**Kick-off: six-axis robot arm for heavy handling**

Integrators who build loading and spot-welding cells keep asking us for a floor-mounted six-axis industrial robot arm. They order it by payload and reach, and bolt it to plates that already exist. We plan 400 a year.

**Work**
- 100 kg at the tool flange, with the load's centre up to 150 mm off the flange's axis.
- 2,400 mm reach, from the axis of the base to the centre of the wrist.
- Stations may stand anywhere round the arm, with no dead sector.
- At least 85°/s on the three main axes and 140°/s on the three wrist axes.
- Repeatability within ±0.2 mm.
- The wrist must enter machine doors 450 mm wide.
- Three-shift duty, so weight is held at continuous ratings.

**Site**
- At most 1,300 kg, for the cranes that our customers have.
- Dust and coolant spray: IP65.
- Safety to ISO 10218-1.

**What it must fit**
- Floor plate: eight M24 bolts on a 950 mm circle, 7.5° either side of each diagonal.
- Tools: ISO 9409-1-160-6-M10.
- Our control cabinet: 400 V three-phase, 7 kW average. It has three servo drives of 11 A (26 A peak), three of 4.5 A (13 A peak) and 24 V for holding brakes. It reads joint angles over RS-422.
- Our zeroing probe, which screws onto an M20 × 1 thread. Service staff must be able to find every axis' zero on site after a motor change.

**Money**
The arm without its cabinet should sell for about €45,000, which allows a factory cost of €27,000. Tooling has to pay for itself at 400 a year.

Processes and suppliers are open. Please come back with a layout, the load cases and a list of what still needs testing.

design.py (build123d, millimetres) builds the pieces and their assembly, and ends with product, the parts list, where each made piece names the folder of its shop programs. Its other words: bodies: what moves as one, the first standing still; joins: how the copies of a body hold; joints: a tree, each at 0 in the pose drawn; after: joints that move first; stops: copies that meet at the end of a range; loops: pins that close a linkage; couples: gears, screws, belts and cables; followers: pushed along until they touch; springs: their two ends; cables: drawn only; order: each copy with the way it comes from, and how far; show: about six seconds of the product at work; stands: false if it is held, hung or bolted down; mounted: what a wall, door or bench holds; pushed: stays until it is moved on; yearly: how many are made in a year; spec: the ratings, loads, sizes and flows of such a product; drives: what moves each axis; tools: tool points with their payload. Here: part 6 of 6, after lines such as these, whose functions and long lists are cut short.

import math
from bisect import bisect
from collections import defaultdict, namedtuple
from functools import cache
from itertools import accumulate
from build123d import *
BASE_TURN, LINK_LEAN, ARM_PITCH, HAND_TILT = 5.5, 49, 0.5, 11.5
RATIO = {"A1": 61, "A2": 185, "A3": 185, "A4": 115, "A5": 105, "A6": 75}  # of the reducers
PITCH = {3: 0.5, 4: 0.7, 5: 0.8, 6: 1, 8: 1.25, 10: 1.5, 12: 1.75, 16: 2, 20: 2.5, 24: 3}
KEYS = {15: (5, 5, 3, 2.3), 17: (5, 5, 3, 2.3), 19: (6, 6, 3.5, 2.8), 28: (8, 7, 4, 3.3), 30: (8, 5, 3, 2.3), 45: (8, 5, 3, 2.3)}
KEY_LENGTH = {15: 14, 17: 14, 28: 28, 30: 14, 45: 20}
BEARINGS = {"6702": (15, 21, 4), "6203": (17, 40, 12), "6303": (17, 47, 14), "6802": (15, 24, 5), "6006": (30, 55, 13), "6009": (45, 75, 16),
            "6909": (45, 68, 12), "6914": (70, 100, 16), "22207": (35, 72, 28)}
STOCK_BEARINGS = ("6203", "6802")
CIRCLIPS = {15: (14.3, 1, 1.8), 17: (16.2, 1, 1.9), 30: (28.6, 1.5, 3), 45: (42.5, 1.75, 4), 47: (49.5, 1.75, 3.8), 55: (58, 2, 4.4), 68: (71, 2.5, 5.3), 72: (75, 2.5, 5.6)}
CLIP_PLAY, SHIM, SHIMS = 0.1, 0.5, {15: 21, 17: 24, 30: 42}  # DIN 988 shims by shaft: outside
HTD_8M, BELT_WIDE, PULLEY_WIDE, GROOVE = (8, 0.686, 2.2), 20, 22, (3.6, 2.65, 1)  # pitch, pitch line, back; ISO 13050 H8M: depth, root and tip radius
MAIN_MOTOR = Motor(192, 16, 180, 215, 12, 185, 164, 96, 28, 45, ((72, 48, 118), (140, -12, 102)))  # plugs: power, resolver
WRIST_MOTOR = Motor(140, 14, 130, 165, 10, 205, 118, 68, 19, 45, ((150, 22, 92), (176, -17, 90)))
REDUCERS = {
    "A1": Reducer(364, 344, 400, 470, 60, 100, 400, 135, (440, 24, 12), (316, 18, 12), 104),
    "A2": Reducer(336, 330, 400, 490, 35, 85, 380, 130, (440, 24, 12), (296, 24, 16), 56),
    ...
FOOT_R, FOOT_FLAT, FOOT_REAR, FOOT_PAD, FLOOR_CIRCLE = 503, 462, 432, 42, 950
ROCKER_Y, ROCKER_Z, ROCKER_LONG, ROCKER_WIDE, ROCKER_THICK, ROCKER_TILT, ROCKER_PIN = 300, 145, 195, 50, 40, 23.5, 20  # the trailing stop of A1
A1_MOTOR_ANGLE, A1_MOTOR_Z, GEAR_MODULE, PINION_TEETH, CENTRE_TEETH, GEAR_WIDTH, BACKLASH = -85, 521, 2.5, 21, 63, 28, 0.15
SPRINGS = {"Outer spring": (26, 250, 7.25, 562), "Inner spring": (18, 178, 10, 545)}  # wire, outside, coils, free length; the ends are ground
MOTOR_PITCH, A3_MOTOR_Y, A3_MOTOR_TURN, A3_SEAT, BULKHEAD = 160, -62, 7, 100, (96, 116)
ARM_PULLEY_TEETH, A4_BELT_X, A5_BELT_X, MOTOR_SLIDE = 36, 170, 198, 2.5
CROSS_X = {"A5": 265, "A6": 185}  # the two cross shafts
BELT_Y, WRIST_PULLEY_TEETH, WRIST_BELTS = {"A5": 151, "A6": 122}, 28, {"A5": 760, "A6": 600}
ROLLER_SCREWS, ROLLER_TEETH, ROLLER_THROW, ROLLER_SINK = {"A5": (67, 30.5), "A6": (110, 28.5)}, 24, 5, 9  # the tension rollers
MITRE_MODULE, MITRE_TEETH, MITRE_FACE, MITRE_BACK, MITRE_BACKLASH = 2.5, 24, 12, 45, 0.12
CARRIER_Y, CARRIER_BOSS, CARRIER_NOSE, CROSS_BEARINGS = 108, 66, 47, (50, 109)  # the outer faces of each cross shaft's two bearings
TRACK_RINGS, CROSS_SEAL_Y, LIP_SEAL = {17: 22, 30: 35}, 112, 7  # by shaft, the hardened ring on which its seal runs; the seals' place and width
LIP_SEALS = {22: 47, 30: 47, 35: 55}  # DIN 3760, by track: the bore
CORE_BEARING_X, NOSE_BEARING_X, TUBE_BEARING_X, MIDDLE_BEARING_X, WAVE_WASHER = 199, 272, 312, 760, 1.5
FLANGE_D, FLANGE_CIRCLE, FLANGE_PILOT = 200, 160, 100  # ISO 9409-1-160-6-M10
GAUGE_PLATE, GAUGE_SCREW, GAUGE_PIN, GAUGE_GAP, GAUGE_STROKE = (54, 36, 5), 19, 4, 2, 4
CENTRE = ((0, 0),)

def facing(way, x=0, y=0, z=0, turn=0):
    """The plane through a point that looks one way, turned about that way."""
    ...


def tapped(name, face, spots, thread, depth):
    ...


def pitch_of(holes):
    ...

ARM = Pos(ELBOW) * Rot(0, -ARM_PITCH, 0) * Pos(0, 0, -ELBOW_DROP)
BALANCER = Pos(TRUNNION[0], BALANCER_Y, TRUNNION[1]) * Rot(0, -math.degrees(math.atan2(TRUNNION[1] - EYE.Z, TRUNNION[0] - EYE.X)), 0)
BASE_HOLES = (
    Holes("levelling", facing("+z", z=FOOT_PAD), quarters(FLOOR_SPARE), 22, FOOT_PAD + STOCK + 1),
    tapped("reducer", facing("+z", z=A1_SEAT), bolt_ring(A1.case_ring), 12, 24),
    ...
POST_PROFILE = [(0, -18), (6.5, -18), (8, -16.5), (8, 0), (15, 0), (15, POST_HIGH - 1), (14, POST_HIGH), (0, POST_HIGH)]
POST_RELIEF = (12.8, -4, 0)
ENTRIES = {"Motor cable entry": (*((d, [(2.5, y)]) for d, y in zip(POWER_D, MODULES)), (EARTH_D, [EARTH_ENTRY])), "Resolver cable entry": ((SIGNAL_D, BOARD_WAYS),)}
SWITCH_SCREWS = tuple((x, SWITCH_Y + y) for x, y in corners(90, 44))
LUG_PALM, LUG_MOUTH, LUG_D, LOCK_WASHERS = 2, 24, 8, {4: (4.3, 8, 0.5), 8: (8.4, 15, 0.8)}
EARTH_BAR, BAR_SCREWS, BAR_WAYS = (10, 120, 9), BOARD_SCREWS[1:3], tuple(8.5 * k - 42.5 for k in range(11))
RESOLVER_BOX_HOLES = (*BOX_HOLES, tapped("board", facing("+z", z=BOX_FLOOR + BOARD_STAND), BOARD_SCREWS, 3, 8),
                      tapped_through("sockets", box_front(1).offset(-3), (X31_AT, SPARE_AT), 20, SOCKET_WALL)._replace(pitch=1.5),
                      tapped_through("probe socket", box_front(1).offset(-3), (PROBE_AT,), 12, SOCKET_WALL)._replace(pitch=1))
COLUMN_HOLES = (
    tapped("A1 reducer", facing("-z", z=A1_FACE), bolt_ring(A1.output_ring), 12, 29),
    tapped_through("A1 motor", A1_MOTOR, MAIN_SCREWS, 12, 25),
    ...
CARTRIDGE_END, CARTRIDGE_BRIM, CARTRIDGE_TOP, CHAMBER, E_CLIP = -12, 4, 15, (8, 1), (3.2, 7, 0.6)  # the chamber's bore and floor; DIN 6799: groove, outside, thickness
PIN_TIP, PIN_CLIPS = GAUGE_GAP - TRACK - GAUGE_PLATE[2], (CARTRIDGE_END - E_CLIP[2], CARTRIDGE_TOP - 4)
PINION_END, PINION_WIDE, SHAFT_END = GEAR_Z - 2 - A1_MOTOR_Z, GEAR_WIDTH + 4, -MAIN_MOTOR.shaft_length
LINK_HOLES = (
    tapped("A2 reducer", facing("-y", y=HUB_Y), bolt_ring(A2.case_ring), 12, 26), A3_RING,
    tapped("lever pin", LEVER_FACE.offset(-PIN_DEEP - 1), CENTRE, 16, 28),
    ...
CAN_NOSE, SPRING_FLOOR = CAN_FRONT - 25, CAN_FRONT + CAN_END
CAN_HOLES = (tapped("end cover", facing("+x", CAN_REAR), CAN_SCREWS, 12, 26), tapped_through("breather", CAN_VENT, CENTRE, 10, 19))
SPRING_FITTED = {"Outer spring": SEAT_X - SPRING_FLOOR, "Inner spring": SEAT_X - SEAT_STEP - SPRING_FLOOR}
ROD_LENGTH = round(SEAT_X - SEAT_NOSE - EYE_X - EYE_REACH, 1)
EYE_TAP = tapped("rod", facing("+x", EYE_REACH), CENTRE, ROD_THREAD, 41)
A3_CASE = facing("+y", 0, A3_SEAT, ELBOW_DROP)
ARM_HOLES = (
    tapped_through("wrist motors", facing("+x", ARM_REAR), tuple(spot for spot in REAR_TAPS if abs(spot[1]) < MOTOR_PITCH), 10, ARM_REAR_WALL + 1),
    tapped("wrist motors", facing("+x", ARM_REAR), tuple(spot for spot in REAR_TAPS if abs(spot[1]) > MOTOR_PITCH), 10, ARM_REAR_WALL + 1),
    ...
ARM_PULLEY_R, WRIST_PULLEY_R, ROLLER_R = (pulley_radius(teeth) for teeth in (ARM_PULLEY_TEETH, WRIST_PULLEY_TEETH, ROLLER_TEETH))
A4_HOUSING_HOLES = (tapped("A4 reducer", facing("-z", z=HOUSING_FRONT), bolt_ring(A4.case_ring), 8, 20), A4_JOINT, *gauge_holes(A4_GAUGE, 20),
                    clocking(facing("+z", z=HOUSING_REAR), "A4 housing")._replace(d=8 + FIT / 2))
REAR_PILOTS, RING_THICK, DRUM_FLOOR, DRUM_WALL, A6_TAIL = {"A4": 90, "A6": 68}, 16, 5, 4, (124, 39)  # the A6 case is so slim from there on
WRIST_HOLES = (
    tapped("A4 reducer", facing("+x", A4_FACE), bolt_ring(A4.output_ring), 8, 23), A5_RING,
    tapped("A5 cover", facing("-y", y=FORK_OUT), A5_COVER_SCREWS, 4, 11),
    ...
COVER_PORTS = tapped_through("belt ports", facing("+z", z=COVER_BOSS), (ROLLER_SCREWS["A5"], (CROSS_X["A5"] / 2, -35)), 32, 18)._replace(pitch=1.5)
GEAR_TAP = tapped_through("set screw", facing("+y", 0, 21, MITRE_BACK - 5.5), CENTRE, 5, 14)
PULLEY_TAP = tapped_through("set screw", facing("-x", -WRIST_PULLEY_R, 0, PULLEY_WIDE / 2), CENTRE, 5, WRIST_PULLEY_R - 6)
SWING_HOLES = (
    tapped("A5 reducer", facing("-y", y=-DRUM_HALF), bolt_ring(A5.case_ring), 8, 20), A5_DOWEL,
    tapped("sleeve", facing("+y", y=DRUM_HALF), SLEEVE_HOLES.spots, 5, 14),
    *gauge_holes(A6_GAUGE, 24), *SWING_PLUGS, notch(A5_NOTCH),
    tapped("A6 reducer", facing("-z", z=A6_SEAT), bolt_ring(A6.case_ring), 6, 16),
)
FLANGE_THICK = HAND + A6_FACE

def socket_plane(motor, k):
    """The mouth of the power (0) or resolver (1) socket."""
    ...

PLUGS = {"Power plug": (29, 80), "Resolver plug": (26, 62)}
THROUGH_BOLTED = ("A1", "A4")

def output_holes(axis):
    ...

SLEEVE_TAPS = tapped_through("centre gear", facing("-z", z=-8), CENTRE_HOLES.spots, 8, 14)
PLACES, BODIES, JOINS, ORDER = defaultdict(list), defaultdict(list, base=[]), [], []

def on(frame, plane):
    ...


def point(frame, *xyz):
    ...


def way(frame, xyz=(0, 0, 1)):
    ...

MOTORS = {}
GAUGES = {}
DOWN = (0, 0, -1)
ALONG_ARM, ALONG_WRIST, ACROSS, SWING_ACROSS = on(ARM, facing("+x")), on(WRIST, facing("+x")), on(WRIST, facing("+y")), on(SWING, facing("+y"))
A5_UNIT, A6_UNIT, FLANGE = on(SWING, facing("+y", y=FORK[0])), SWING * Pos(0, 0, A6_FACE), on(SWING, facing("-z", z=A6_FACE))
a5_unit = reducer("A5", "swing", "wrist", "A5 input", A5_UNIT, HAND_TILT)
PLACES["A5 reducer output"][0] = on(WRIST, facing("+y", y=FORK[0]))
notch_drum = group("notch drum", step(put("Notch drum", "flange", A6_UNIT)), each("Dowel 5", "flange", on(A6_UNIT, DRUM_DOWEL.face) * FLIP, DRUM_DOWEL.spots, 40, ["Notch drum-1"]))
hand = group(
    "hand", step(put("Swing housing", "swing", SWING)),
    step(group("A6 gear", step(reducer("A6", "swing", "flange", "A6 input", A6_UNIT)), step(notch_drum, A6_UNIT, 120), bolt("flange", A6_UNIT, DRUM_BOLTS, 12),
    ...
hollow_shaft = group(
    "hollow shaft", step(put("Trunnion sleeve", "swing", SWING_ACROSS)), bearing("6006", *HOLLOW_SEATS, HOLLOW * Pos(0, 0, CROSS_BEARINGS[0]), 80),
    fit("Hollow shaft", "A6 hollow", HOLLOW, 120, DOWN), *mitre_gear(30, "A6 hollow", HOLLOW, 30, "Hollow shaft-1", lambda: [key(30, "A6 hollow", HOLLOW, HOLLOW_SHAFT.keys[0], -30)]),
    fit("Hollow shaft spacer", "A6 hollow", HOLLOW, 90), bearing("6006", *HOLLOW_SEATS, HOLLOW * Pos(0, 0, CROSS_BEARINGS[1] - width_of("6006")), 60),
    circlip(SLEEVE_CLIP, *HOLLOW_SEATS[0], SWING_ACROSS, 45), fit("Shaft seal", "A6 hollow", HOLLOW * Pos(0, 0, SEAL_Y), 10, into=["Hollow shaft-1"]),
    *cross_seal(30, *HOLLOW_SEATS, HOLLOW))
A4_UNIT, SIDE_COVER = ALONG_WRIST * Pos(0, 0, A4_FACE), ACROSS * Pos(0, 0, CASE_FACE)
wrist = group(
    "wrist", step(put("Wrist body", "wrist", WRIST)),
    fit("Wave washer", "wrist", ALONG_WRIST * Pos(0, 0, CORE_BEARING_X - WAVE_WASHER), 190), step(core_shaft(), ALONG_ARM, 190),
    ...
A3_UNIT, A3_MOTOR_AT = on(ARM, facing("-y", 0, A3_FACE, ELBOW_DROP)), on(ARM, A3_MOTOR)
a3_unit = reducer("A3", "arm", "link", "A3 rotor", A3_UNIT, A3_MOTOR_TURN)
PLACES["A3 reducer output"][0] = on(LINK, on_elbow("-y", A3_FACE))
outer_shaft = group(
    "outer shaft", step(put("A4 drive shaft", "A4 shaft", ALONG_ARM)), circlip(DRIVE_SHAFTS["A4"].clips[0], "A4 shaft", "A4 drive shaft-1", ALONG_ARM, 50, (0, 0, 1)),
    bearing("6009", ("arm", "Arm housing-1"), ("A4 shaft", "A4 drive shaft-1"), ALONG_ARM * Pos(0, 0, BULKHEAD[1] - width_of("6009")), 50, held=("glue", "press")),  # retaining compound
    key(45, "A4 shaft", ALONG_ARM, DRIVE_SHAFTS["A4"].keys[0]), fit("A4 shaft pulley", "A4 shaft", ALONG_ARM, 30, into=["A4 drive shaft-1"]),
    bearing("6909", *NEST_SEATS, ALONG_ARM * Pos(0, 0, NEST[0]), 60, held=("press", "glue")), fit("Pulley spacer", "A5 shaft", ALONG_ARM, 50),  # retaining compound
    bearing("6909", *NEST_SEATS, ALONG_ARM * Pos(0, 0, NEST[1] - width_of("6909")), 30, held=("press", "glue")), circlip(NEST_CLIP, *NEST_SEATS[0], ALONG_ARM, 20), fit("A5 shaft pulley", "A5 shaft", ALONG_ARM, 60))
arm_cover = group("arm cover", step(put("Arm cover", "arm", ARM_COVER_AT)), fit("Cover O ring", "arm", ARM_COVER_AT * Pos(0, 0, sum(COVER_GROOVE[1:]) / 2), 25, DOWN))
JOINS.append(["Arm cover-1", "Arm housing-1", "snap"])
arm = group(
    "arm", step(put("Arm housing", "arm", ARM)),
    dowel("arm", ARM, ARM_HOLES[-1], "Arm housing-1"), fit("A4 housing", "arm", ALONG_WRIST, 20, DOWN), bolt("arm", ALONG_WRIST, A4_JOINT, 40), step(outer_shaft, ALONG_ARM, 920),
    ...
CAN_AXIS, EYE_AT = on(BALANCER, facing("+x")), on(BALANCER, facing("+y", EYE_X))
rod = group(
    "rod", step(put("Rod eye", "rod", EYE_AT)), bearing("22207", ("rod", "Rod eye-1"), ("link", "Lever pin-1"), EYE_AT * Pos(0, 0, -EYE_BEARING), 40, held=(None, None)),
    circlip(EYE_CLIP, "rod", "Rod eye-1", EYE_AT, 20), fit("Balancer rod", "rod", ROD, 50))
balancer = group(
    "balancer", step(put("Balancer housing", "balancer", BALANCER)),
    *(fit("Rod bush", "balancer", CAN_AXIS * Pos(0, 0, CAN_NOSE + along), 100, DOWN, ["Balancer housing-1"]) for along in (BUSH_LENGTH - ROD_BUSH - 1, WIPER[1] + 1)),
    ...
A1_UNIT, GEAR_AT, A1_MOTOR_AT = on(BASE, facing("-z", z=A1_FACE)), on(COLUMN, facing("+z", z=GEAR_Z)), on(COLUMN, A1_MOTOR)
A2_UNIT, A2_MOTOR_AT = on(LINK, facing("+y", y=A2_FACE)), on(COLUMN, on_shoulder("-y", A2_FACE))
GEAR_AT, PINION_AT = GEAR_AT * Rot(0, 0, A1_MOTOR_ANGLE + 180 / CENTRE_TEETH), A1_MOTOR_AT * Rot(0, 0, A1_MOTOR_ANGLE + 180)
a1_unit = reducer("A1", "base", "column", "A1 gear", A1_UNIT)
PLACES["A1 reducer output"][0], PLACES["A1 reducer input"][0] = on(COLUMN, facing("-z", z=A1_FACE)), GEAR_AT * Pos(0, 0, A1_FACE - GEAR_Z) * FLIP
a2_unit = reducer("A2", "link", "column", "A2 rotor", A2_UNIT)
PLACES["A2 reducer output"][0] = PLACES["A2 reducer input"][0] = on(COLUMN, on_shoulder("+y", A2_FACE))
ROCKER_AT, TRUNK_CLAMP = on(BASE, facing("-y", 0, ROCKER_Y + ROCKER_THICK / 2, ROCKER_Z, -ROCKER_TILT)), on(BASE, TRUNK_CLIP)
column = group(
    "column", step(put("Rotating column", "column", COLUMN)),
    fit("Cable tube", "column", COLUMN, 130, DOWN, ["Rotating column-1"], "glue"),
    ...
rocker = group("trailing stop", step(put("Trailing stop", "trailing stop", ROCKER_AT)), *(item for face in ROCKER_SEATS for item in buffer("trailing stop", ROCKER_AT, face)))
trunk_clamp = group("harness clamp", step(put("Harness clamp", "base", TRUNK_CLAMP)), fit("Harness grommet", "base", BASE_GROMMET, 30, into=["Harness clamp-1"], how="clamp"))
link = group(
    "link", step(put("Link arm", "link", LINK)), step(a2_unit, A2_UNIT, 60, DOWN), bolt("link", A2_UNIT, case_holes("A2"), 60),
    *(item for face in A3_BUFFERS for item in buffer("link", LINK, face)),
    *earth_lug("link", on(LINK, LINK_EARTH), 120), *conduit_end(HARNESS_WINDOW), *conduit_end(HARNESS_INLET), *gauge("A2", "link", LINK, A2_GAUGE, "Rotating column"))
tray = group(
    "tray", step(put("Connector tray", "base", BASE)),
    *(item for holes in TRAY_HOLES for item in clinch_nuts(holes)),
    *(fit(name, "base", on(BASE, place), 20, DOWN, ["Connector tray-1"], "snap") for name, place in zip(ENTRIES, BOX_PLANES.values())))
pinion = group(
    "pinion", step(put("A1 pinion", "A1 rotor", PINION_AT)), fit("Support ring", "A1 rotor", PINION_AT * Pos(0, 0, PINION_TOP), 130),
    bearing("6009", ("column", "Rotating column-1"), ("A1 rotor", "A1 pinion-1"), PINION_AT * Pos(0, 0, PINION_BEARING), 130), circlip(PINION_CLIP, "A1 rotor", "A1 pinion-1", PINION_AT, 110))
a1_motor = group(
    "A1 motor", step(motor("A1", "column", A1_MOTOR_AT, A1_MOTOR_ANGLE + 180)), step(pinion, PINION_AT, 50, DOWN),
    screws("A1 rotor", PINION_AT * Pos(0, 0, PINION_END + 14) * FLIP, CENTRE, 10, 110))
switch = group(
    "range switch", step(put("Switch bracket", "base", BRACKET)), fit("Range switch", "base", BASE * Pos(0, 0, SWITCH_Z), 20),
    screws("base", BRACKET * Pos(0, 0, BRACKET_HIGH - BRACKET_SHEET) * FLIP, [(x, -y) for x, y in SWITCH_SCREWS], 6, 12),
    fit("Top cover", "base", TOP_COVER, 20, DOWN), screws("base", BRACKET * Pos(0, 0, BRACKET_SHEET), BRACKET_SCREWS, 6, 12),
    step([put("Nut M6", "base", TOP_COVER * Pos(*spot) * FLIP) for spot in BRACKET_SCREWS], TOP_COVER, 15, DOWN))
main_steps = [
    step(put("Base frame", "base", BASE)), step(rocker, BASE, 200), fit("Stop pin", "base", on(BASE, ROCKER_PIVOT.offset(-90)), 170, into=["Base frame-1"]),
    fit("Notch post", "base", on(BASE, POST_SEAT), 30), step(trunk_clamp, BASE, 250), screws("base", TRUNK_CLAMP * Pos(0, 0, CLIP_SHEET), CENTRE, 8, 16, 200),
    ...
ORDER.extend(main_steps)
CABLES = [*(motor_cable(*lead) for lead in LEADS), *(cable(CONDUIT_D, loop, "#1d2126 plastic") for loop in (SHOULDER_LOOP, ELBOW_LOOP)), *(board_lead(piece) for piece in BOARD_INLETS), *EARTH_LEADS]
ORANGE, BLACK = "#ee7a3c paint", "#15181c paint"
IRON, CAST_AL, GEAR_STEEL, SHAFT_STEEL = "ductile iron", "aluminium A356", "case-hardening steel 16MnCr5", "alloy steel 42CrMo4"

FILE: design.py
MADE = {
    (IRON, ORANGE): ("Base frame", "Rotating column", "Link arm"),
    (CAST_AL, ORANGE): ("Arm housing", "Wrist body", "Side cover", "Swing housing"),
    (CAST_AL, BLACK): ("Balancer housing", "Motor box", "Resolver box"),
    ("aluminium 6061-T6", ORANGE): ("A4 housing", "A5 cover", "Wrist cap"),
    ("aluminium 6061-T6", "aluminium"): ("Bevel carrier",),
    ("aluminium 6063-T6", "aluminium"): ("Cam ring half",),
    ("aluminium 5052-H32", "aluminium"): ("Connector plate",),
    ("aluminium 5052-H32", BLACK): ("Balancer cover",),
    ("steel DC01", BLACK): ("Base band", "Band hatch", "Top cover", "Switch bracket", "Box lid"),
    ("steel DC01", ORANGE): ("Connector tray",),
    ("mild steel S235", BLACK): ("Balancer lid", "Stop plate", "Conduit plate"),
    ("galvanised steel DX51D", "zinc steel"): ("Rear cover", "Side plate"),
    ("mild steel S235", "zinc steel"): ("Gauge plate",),
    ("free-cutting steel 11SMnPb30", "zinc steel"): ("Gauge cartridge", "Pin spacer", "Buffer sleeve", "Notch post"),
    (GEAR_STEEL, "steel"): ("Centre gear", "A1 pinion"),
    (SHAFT_STEEL, "steel"): ("A3 input shaft", "A4 drive shaft", "A5 drive shaft", "A6 drive shaft", "A5 cross shaft", "A6 cross shaft", "Hollow shaft", "A5 input shaft",
                             "Coupling", "Trunnion sleeve", "Trunnion pin", "Lever pin"),
    (SHAFT_STEEL, "chrome"): ("Balancer rod",),
    (SHAFT_STEEL, "blackened steel"): ("Tool flange",),
    (IRON, "blackened steel"): ("Spring seat",),
    ("structural steel S355", BLACK): ("Rod eye", "Trailing stop"),
    ("structural steel S355", ORANGE): ("Stop block",),
    ("aluminium 7075-T6", "aluminium"): ("A4 motor pulley", "A5 motor pulley", "A5 shaft pulley"),
    ("steel C45", "steel"): ("Cross shaft spacer", "Hollow shaft spacer", "Pulley spacer"),
    ("steel C45", "blackened steel"): ("Cable tube", "A4 shaft pulley", "Notch ring", "Notch drum"),
    ("spring steel", "blackened steel"): tuple(SPRINGS),
    ("stainless steel 420", "steel"): ("Gauge pin",),
    ("stainless steel 304", "steel"): ("Gauge spring",),
    ("acetal (POM)", "#2c3136 plastic"): ("Arm cover",),
    ("rubber NBR", "black rubber"): ("Harness grommet",),
    ("rubber", "black rubber"): ("Buffer", "Wrist buffer"),
    ("foam", "black rubber"): ("Lid gasket",),
    ("FR4", "green"): ("Resolver board",),
}


def thread(d, pitch, male, start, end):
    return {"male": male, "d": d, "pitch": pitch, "from": [round(v, 3) for v in start], "to": [round(v, 3) for v in end]}


def threads(*patterns):
    return [thread(h.thread, pitch_of(h), False, h.face.from_local_coords((*spot, 0)), h.face.from_local_coords((*spot, -h.depth))) for h in patterns if h.thread for spot in h.spots]


def bought(name, finish, grams, material="steel", **more):
    return {"bought": name, "finish": finish, "material": material, "grams": grams, **more}


PIECES = {name: {"folder": name.lower().replace(" ", "_"), "material": material, "finish": finish} for (material, finish), names in MADE.items() for name in names}
PIECES["Gauge cartridge"]["threads"] = [thread(12, 1.75, True, (0, 0, -3), (0, 0, CARTRIDGE_END)), thread(20, 1, True, (0, 0, CARTRIDGE_BRIM + 2), (0, 0, CARTRIDGE_TOP))]
PIECES["Notch post"]["threads"] = [thread(16, 2, True, (0, 0, POST_RELIEF[1]), (0, 0, POST_PROFILE[0][1]))]
PIECES["Balancer rod"]["threads"] = [thread(24, 3, True, (0, 0, -6), (0, 0, -36)), thread(24, 3, True, (0, 0, ROD_LENGTH + 36), (0, 0, ROD_LENGTH + 66))]
for name, patterns in (("Rotating column", COLUMN_HOLES), ("Arm housing", ARM_HOLES), ("A4 housing", A4_HOUSING_HOLES), ("Swing housing", SWING_HOLES), ("Wrist body", WRIST_HOLES), ("Rod eye", (EYE_TAP,)),
                       ("Resolver box", RESOLVER_BOX_HOLES), ("Side cover", (COVER_PORTS,)), ("Base frame", BASE_HOLES), ("Link arm", LINK_HOLES), ("Balancer housing", CAN_HOLES)):
    PIECES[name]["threads"] = threads(*patterns)
PIECES |= {name: {"bought": f"ISO4762 {name[6:]} 10.9"} for name in PLACES if name.startswith("Screw M")}
PIECES |= {name: {"bought": "ISO4026 " + name[10:]} for name in PLACES if name.startswith("Set screw")}
PIECES |= {name: {"bought": standard} for name, standard in (("Rod nut", "ISO4032 M24"), ("Nut M6", "ISO4032 M6"), ("Clinch nut", "CLINCH M6"), ("Dowel", "ISO2338 5x12"),
                                                             ("Dowel 12", "ISO2338 12x40"), ("Washer M10", "ISO7089 M10"), ("Gauge O ring", "ORING 2.2x1"),
                                                             ("Stop pin", "ISO2338 20x90"), ("Gauge clip", "DIN6799 3.2"), ("Cover O ring", "ORING 88x2"))}
for size, (inside, outside, wide) in BEARINGS.items():
    kind, grams = "sealed spherical roller bearing BS2-2207" if size == "22207" else f"sealed ball bearing {size}", 0.0038 * (outside ** 2 - inside ** 2) * wide
    for side, share in (("outer", 0.7), ("inner", 0.3)):
        PIECES[f"Bearing {size} {side}"] = {"bought": f"BEARING {size}"} if size in STOCK_BEARINGS else bought(f"{kind}-2RS{' C3' * (size == '6909')}, {inside} x {outside} x {wide}", "steel", round(grams * share))

for d, (groove, thick, wide) in CIRCLIPS.items():
    PIECES[f"Circlip {d}"] = bought(f"circlip DIN {471 if groove < d else 472}, {d} x {thick}", "blackened steel", round(0.024 * d * thick * wide, 1), "spring steel", flexible=True)
for d, outside in SHIMS.items():
    PIECES[f"Shim {d}"] = bought(f"shim washer DIN 988, {d} x {outside} x {SHIM}", "steel", round(0.0062 * (outside ** 2 - d ** 2) * SHIM, 1))
for d, length in KEY_LENGTH.items():
    PIECES[f"Key for {d}"] = bought(f"parallel key DIN 6885 A {KEYS[d][0]} x {KEYS[d][1]} x {length}", "steel", round(0.0068 * KEYS[d][0] * KEYS[d][1] * length, 1))
for size, spec, rating, kilos in (("Main", MAIN_MOTOR, "6.9 kW 22 Nm", 26), ("Wrist", WRIST_MOTOR, "2.8 kW 9 Nm", 13)):
    unit = f"AC servo motor 400 V {rating} 3000 rpm, frame {spec.square}, with 24 V holding brake, resolver and thermistor"
    for part, finish, material, share in (("housing", "#23282f paint", "aluminium", 0.27), ("cover", "#3b424b paint", "aluminium", 0.03), ("stator", "copper", "steel", 0.4), ("rotor", "steel", "steel", 0.19),
                                          ("bearing", "steel", "steel", 0.01), ("brake", "zinc steel", "steel", 0.045), ("resolver", "brass", "steel", 0.01)):
        PIECES[f"{size} motor {part}"] = bought(unit, finish, round(1000 * kilos * share), material)
    PIECES[f"{size} motor housing"]["threads"] = [thread(23, 1, True, socket_plane(spec, k).origin, socket_plane(spec, k).offset(-12).origin) for k in (0, 1)]
    PIECES[f"{size} motor rotor"]["threads"] = threads(tapped("shaft end", facing("-z", z=SHAFT_END), CENTRE, 10 if spec is MAIN_MOTOR else 6, 22))
for axis, kilos, torque, finish in (("A1", 96, 4900, "blackened steel"), ("A2", 98, 4900, "#33383d paint"), ("A3", 46, 3100, ORANGE), ("A4", 14, 980, ORANGE), ("A5", 9, 780, ORANGE), ("A6", 7, 490, ORANGE)):
    unit = f"{'hollow ' * (axis in THROUGH_BOLTED)}cycloidal reducer {RATIO[axis]}:1, {torque} Nm, diameter {REDUCERS[axis].flange}, with output bearings and seals"
    unit += ", output flanges at both ends" * (axis in REAR_PILOTS)
    PIECES[f"{axis} reducer case"] = bought(unit, finish, 380 * kilos)
    PIECES[f"{axis} reducer output"] = bought(unit, "blackened steel", 510 * kilos, threads=threads(*output_holes(axis)))
    PIECES[f"{axis} reducer input"] = bought(unit, "steel", (22 if kilos > 20 else 38) * kilos, threads=threads(SLEEVE_TAPS) if axis == "A1" else [])
    PIECES[f"{axis} main bearing"] = bought(unit, "chrome", 15 * kilos)
    PIECES[f"{axis} O ring"] = bought(unit, "black rubber", round(REDUCERS[axis].body / 25), "rubber FKM")
    PIECES[f"{axis} reducer seal"] = bought(unit, "black rubber", round(REDUCERS[axis].output / 9), "rubber FKM")
for d in SHIMS:
    PIECES[f"Mitre gear {d}"] = bought(f"hardened mitre gear, module {MITRE_MODULE}, {MITRE_TEETH} teeth, bore {d} with keyway and set screw", "steel", 280 if d < 30 else 190,
                                       threads=threads(GEAR_TAP._replace(depth=GEAR_TAP.face.origin.Y - d / 2)))
for d in TRACK_RINGS:
    PIECES[f"Wrist pulley {d}"] = bought(f"toothed pulley HTD 8M-20 with one flange, {WRIST_PULLEY_TEETH} teeth, bore {d} F7 with keyway and set screw", "blackened steel", 550 if d == 17 else 465,
                                         threads=threads(PULLEY_TAP._replace(face=PULLEY_TAP.face.offset(-GROOVE[0]), depth=WRIST_PULLEY_R - GROOVE[0] - d / 2)))
    PIECES[f"Track ring {d}"] = bought(f"hardened inner ring IR {d} x {TRACK_RINGS[d]} x {BELT_Y['A6'] - CROSS_BEARINGS[1]}, ground without lead", "steel", 15 if d == 17 else 25)
for d, outside in LIP_SEALS.items():
    PIECES[f"Lip seal {d}"] = bought(f"radial lip seal {d} x {outside} x {LIP_SEAL}", "black rubber", 10, "rubber FKM")
for axis, long in WRIST_BELTS.items():
    PIECES[f"{axis} wrist belt"] = bought(f"high-torque toothed belt HTD {long}-8M-20", "black rubber", round(0.11 * long), "rubber CR")
for name, (d, _) in PLUGS.items():
    PIECES[name] = bought(f"M23 {name.lower()}, keyed, {'6 poles 28 A' if d > 28 else '12 poles'}", "nickel", 130, "zinc", threads=[thread(23, 1, False, (0, 0, -10), (0, 0, 0))])
PIECES |= {
    "Arm belt": bought(f"high-torque toothed belt HTD {2 * MOTOR_PITCH + 8 * ARM_PULLEY_TEETH}-8M-20", "black rubber", 65, "rubber CR"),
    "Dowel 5": bought("hardened diamond locating pin, head 5 f7 x 5, shank 5 p6 x 5", "steel", 1.2),
    "Dowel 8": bought("hardened diamond locating pin, head 8 f7 x 10, shank 8 p6 x 10", "steel", 6),
    "Shaft seal": bought("slim lip seal G 17 x 23 x 3", "black rubber", 1.3, "rubber NBR"),
    "Core seal": bought("slim lip seal G 15 x 21 x 3", "black rubber", 1.2, "rubber NBR"),
    "Support ring": bought("support washer DIN 988 S, 45 x 54 x 3", "steel", 16),
    "Wave washer": bought("wave washer for a bearing of 24, 19 x 23.5, 3 high when free, 40 N at 1.5", "blackened steel", 0.4, "spring steel"),
    "Rod bush": bought("wrapped dry bush with PTFE lining ISO 3547, 40 x 44 x 40", "#7d7468 paint", 80),
    "Trunnion bush": bought("wrapped dry flanged bush with PTFE lining ISO 3547, 25 x 28 x 16.5", "#7d7468 paint", 20),
    "Trunnion shim": bought("pack of shim washers DIN 988, 25 x 35, 3.9 thick", "steel", 15),
    "Rod wiper": bought("rod wiper 40 x 48 x 5", "black rubber", 6, "rubber NBR"),
    "Breather": bought("screw-in membrane vent M10, IP67", "#2c3136 plastic", 2, "PA6", threads=[thread(10, 1.5, True, (0, 0, 0), (0, 0, -8))]),
    "Gauge cap": bought("screw cap M20 x 1", "nickel", 13, "brass", threads=[thread(20, 1, False, (0, 0, CARTRIDGE_BRIM), (0, 0, CARTRIDGE_TOP + 0.6))]),
    "Grease plug": bought("screw plug DIN 906, M10 x 1", "zinc steel", 4, threads=[thread(10, 1, True, (0, 0, 0), (0, 0, -8))]),
    **{f"Collar plug M{d}": bought(f"threaded blanking plug M{d} with a flat collar", "zinc steel", grams, threads=[thread(d, PITCH[d], True, (0, 0, 0), (0, 0, -long))]) for d, long, grams in ((10, 8, 11), (16, 12, 27))},
    "Tube liner": bought("push-in edge bush for a tube of 68", "#2c3136 plastic", 9, "PA6"),
    "Harness clamp": bought("pipe clip DIN 3016, 68", "zinc steel", 55),
    "Tube seal": bought("radial lip seal 80 x 100 x 10", "black rubber", 32, "rubber FKM"),
    **{name: bought(f"blanking plug M{d} x 1.5 with a sealing collar, IP68", finish, grams, material, threads=[thread(d, 1.5, True, (0, 0, 0), (0, 0, -long))])
       for name, d, long, finish, grams, material in (("Port plug", 32, 7, "#2c3136 plastic", 8, "PA6"), ("Box plug", 20, 8, "nickel", 26, "brass"))},
    "Earth bar": bought(f"brass earth terminal bar, {len(BAR_WAYS)} ways to 16 mm2", "brass", 70, "brass"),
    "Tension roller": bought(f"eccentric toothed tension roller HTD 8M-20, {ROLLER_TEETH} teeth, on ball bearings, for M8", "steel", 300),
    "Roller spacer": bought("spacer sleeve 8.4 x 18 x 29", "zinc steel", 45),
    "Distance ring": bought("distance ring 4.2 x 6 x 2", "brass", 0.2, "brass"),
    "Conduit gland": bought("snap-in holder for corrugated conduit 38", "#2c3136 plastic", 16, "PA6"),
    **{name: bought("snap-in membrane cable entry plate for a cut-out 36 x 112, IP65, with strain relief", "#2c3136 plastic", 35, "PA6") for name in ENTRIES},
    "Screw plug": bought("threaded blanking plug M20 with hexagon socket and a thread lock patch to DIN 267-28", "zinc steel", 24, threads=[thread(20, 2.5, True, (0, 0, 0), (0, 0, -10))]),
    "Earth lug": bought("crimped ring cable lug DIN 46234, 8-10", "tin", 5, "copper"),
    **{f"Lock washer M{d}": bought(f"serrated lock washer DIN 6798 A {inside}", "zinc steel", 0.7 if d == 8 else 0.14) for d, (inside, _, _) in LOCK_WASHERS.items()},
    "Blanking plug": bought("snap-in blanking plug 26", "light grey plastic", 2, "PA6"),
    "Blanking plug 30": bought("snap-in blanking plug 30", "light grey plastic", 3, "PA6"),
    "Cable port": bought("round snap-in cable entry 80, three membrane ports", "#2c3136 plastic", 110, "PA6"),
    "Conduit clamp": bought("pipe clip DIN 3016, 38", "zinc steel", 35),
    "Motor connector": bought("heavy-duty bulkhead connector 24 B, six modules of three contacts 40 A 690 V and two of 10 A, with earth contact", "#8d949b paint", 520, "aluminium"),
    "Data connector": bought("M23 angled bulkhead socket, 17 poles, 24 V and data", "nickel", 95, "zinc", threads=[thread(20, 1.5, True, (0, 0, 0), (0, 0, -12))]),
    "Probe socket": bought("capped M12 bulkhead socket, 5 poles", "nickel", 22, "brass", threads=[thread(12, 1, True, (0, 0, 0), (0, 0, -12))]),
    "Range switch": bought("three-track plunger limit switch 24 V, with connector", "#2a2628 paint", 1900, "aluminium", threads=threads(tapped("feet", facing("-z"), [(x, -y) for x, y in SWITCH_SCREWS], 6, 12))),
}


def hinge(name, parent, body, frame, span=None, **more):
    """A hinge about z of a frame."""
    return {"name": name, "type": "hinge", "on": parent, "moves": body, "at": point(frame, 0, 0, 0), "axis": way(frame), **({"range": span} if span else {}), **more}


def geared(axis, follower):
    return {"follows": follower, "drive": axis, "ratio": RATIO[axis], "between": [f"{axis} reducer input-1", f"{axis} reducer {'case' if axis in ('A2', 'A3', 'A5') else 'output'}-1"], "unit": True}


def drive(axis, ratio, rated, peak, **more):
    return {"joint": axis, "by": list(MOTORS[axis][3:]), "rated": rated, "peak": peak, "speed": round(3000 * 6 / ratio), "brake": True, **more}


POSE = {"A1": 90 - BASE_TURN, "A2": LINK_LEAN - 180, "A3": 180 + ARM_PITCH - LINK_LEAN, "A5": 90 + HAND_TILT}
# The gauges find each axis at its zero: A1 straight ahead, the link upright, the arm level, and the hand hanging down
ZERO = {"A1": -POSE["A1"], "A2": LINK_LEAN - 90, "A3": POSE["A3"] - 90, "A4": 0, "A5": HAND_TILT, "A6": 0}
product = {
    "name": "Six-axis industrial robot, 100 kg, 2400 mm",
    "yearly": 400,
    "pieces": PIECES,
    "bodies": dict(BODIES),
    "joins": JOINS,
    "joints": [
        hinge("A1", "base", "column", GEAR_AT, [-185 - POSE["A1"], 185 - POSE["A1"]]),
        hinge("A2", "column", "link", A2_UNIT, [POSE["A2"], POSE["A2"] + 142]),
        hinge("A3", "link", "arm", on(ARM, A3_CASE), [POSE["A3"] - 155, POSE["A3"] + 120]),
        hinge("A4", "arm", "wrist", A4_UNIT, [-350, 350]),
        hinge("A5", "wrist", "swing", ACROSS, [POSE["A5"] - 120, POSE["A5"] + 120]),
        hinge("A6", "swing", "flange", FLANGE, [-350, 350]),
        hinge("trailing stop", "base", "trailing stop", ROCKER_AT, [0, 2 * ROCKER_TILT]),
        *({"name": f"{axis} gauge", "type": "slide", "on": body, "moves": f"{axis} gauge", "at": point(top, 0, 0, 0), "axis": way(top, DOWN), "range": [0, GAUGE_STROKE], "after": {axis: ZERO[axis]}}
          for axis, (body, top, _, _) in GAUGES.items()),
        hinge("balancer", "column", "balancer", on(BALANCER, facing("+y"))),
        {"name": "rod", "type": "slide", "on": "balancer", "moves": "rod", "at": point(CAN_AXIS, 0, 0, CAN_NOSE), "axis": way(CAN_AXIS), "range": [-155, 55]},
        hinge("A1 gear", "column", "A1 gear", GEAR_AT),
        hinge("A1 rotor", "column", "A1 rotor", A1_MOTOR_AT),
        hinge("A2 rotor", "column", "A2 rotor", A2_MOTOR_AT),
        hinge("A3 rotor", "arm", "A3 rotor", A3_MOTOR_AT),
        hinge("A4 shaft", "arm", "A4 shaft", ALONG_ARM),
        hinge("A4 rotor", "arm", "A4 rotor", MOTORS["A4"][2]),
        hinge("A5 input", "wrist", "A5 input", ACROSS),
        hinge("A5 cross", "wrist", "A5 cross", ACROSS * Pos(CROSS_X["A5"], 0, 80)),
        # The shafts of A5 and A6 are counted from the wrist; their motors stand on the arm, and so turn with A4 too
        hinge("A5 shaft", "wrist", "A5 shaft", A4_UNIT),
        hinge("A5 rotor", "arm", "A5 rotor", MOTORS["A5"][2]),
        hinge("A6 input", "swing", "A6 input", FLANGE),
        hinge("A6 hollow", "swing", "A6 hollow", ACROSS * Pos(0, 0, 80)),
        hinge("A6 cross", "wrist", "A6 cross", ACROSS * Pos(CROSS_X["A6"], 0, 80)),
        hinge("A6 rotor", "wrist", "A6 rotor", ALONG_WRIST * Pos(0, 0, CORE_BEARING_X)),
    ],
    "stops": [
        *({"joint": "trailing stop", "at": at, "between": [name, "Base frame-1"]} for at, name in zip((0, 2 * ROCKER_TILT), (name for name in BODIES["trailing stop"] if name.startswith("Buffer-")))),
        *(stop for axis, (_, _, n, notched_piece) in GAUGES.items() for stop in (
            {"joint": f"{axis} gauge", "at": 0, "between": [f"Gauge clip-{2 * n}", f"Gauge cartridge-{n}"]},
            {"joint": f"{axis} gauge", "at": GAUGE_STROKE, "between": [f"Gauge pin-{n}", f"{notched_piece}-1"]})),
    ],
    "followers": [{"joint": "trailing stop", "between": ["Trailing stop-1", "Rotating column-1"], "pushed": True}],
    "loops": [{"between": ["rod", "link"], "at": point(EYE_AT, 0, 0, 0), "axis": [0, 1, 0]}],
    "couples": [
        geared("A1", "A1 gear"), {"follows": "A1 rotor", "drive": "A1 gear", "ratio": -CENTRE_TEETH / PINION_TEETH, "between": ["A1 pinion-1", "Centre gear-1"]},
        geared("A2", "A2 rotor"), geared("A3", "A3 rotor"),
        geared("A4", "A4 shaft"), {"follows": "A4 rotor", "drive": "A4 shaft", "between": ["A4 motor pulley-1", "A4 shaft pulley-1"], "belt": "Arm belt-1"},
        geared("A5", "A5 input"), {"follows": "A5 cross", "drive": "A5 input", "between": ["Wrist pulley 17-3", "Wrist pulley 17-2"], "belt": "A5 wrist belt-1"},
        {"follows": "A5 shaft", "drive": "A5 cross", "ratio": -1, "between": ["Mitre gear 30-2", "Mitre gear 17-3"]},
        {"follows": "A5 rotor", "drive": "A5 shaft", "between": ["A5 motor pulley-1", "A5 shaft pulley-1"], "belt": "Arm belt-2"},
        geared("A6", "A6 input"), {"follows": "A6 hollow", "drive": "A6 input", "ratio": -1, "between": ["Mitre gear 30-1", "Mitre gear 17-1"]},
        {"follows": "A6 cross", "drive": "A6 hollow", "between": ["Wrist pulley 17-1", "Wrist pulley 30-1"], "belt": "A6 wrist belt-1"},
        {"follows": "A6 rotor", "drive": "A6 cross", "ratio": -1, "between": ["Mitre gear 15-1", "Mitre gear 17-2"]},
    ],
    "springs": [
        *({"copy": f"{name}-1", "from": ["balancer", point(CAN_AXIS, 0, 0, SPRING_FLOOR)], "to": ["rod", point(CAN_AXIS, 0, 0, SPRING_FLOOR + long)]} for name, long in SPRING_FITTED.items()),
        *({"copy": f"Gauge spring-{n}", "from": [body, point(top, 0, 0, CHAMBER[1])], "to": [f"{axis} gauge", point(top, 0, 0, PIN_CLIPS[1])]} for axis, (body, top, n, _) in GAUGES.items()),
    ],
    # Stretched out with its load, A2 is asked 5,700 N m; the balancer takes enough of it to leave 3,300 at most.
    # The peaks are what the cabinet's current gives, at 2 N m an ampere.
    # The A6 motor turns with A5 as well as with A4
    "drives": [drive("A1", RATIO["A1"] * CENTRE_TEETH / PINION_TEETH, 3400, 8000), drive("A2", RATIO["A2"], 3450, 8100), drive("A3", RATIO["A3"], 3100, 7800),
               drive("A4", RATIO["A4"], 830, 2000), drive("A5", RATIO["A5"], 750, 1900, **{"with": "A4"}), drive("A6", RATIO["A6"], 480, 1100, **{"with": "A4"})],
    "tools": [{"on": "Tool flange-1", "at": point(FLANGE, 0, 0, FLANGE_THICK), "payload_kg": 100}],
    "cables": CABLES,
    "order": ORDER,
    "show": [
        {"move": {"A2": -45, "A3": 35, "A5": 20}, "seconds": 1.2},
        {"move": {"A1": -60, "A2": -85, "A3": 50, "A5": 45}, "seconds": 1.2},
        {"move": {"A2": -45, "A3": 45, "A5": 60, "A6": 180}, "seconds": 1},
        {"move": {"A1": 40, "A2": -65, "A3": 75, "A4": 90, "A5": 130}, "seconds": 1.4},
        {"move": {"A1": 0, "A2": 0, "A3": 0, "A4": 0, "A5": 0, "A6": 0}, "seconds": 1.6},
    ],
    "stands": False,
    "mounted": ["Base frame-1"],
    "spec": {"grams": 1155000, "volts": 400, "watts": 7000, "ip": 65, "mates": [["Tool flange-1", f"PCD {FLANGE_CIRCLE}"], ["Base frame-1", f"PCD {FLOOR_CIRCLE}"]]},
}
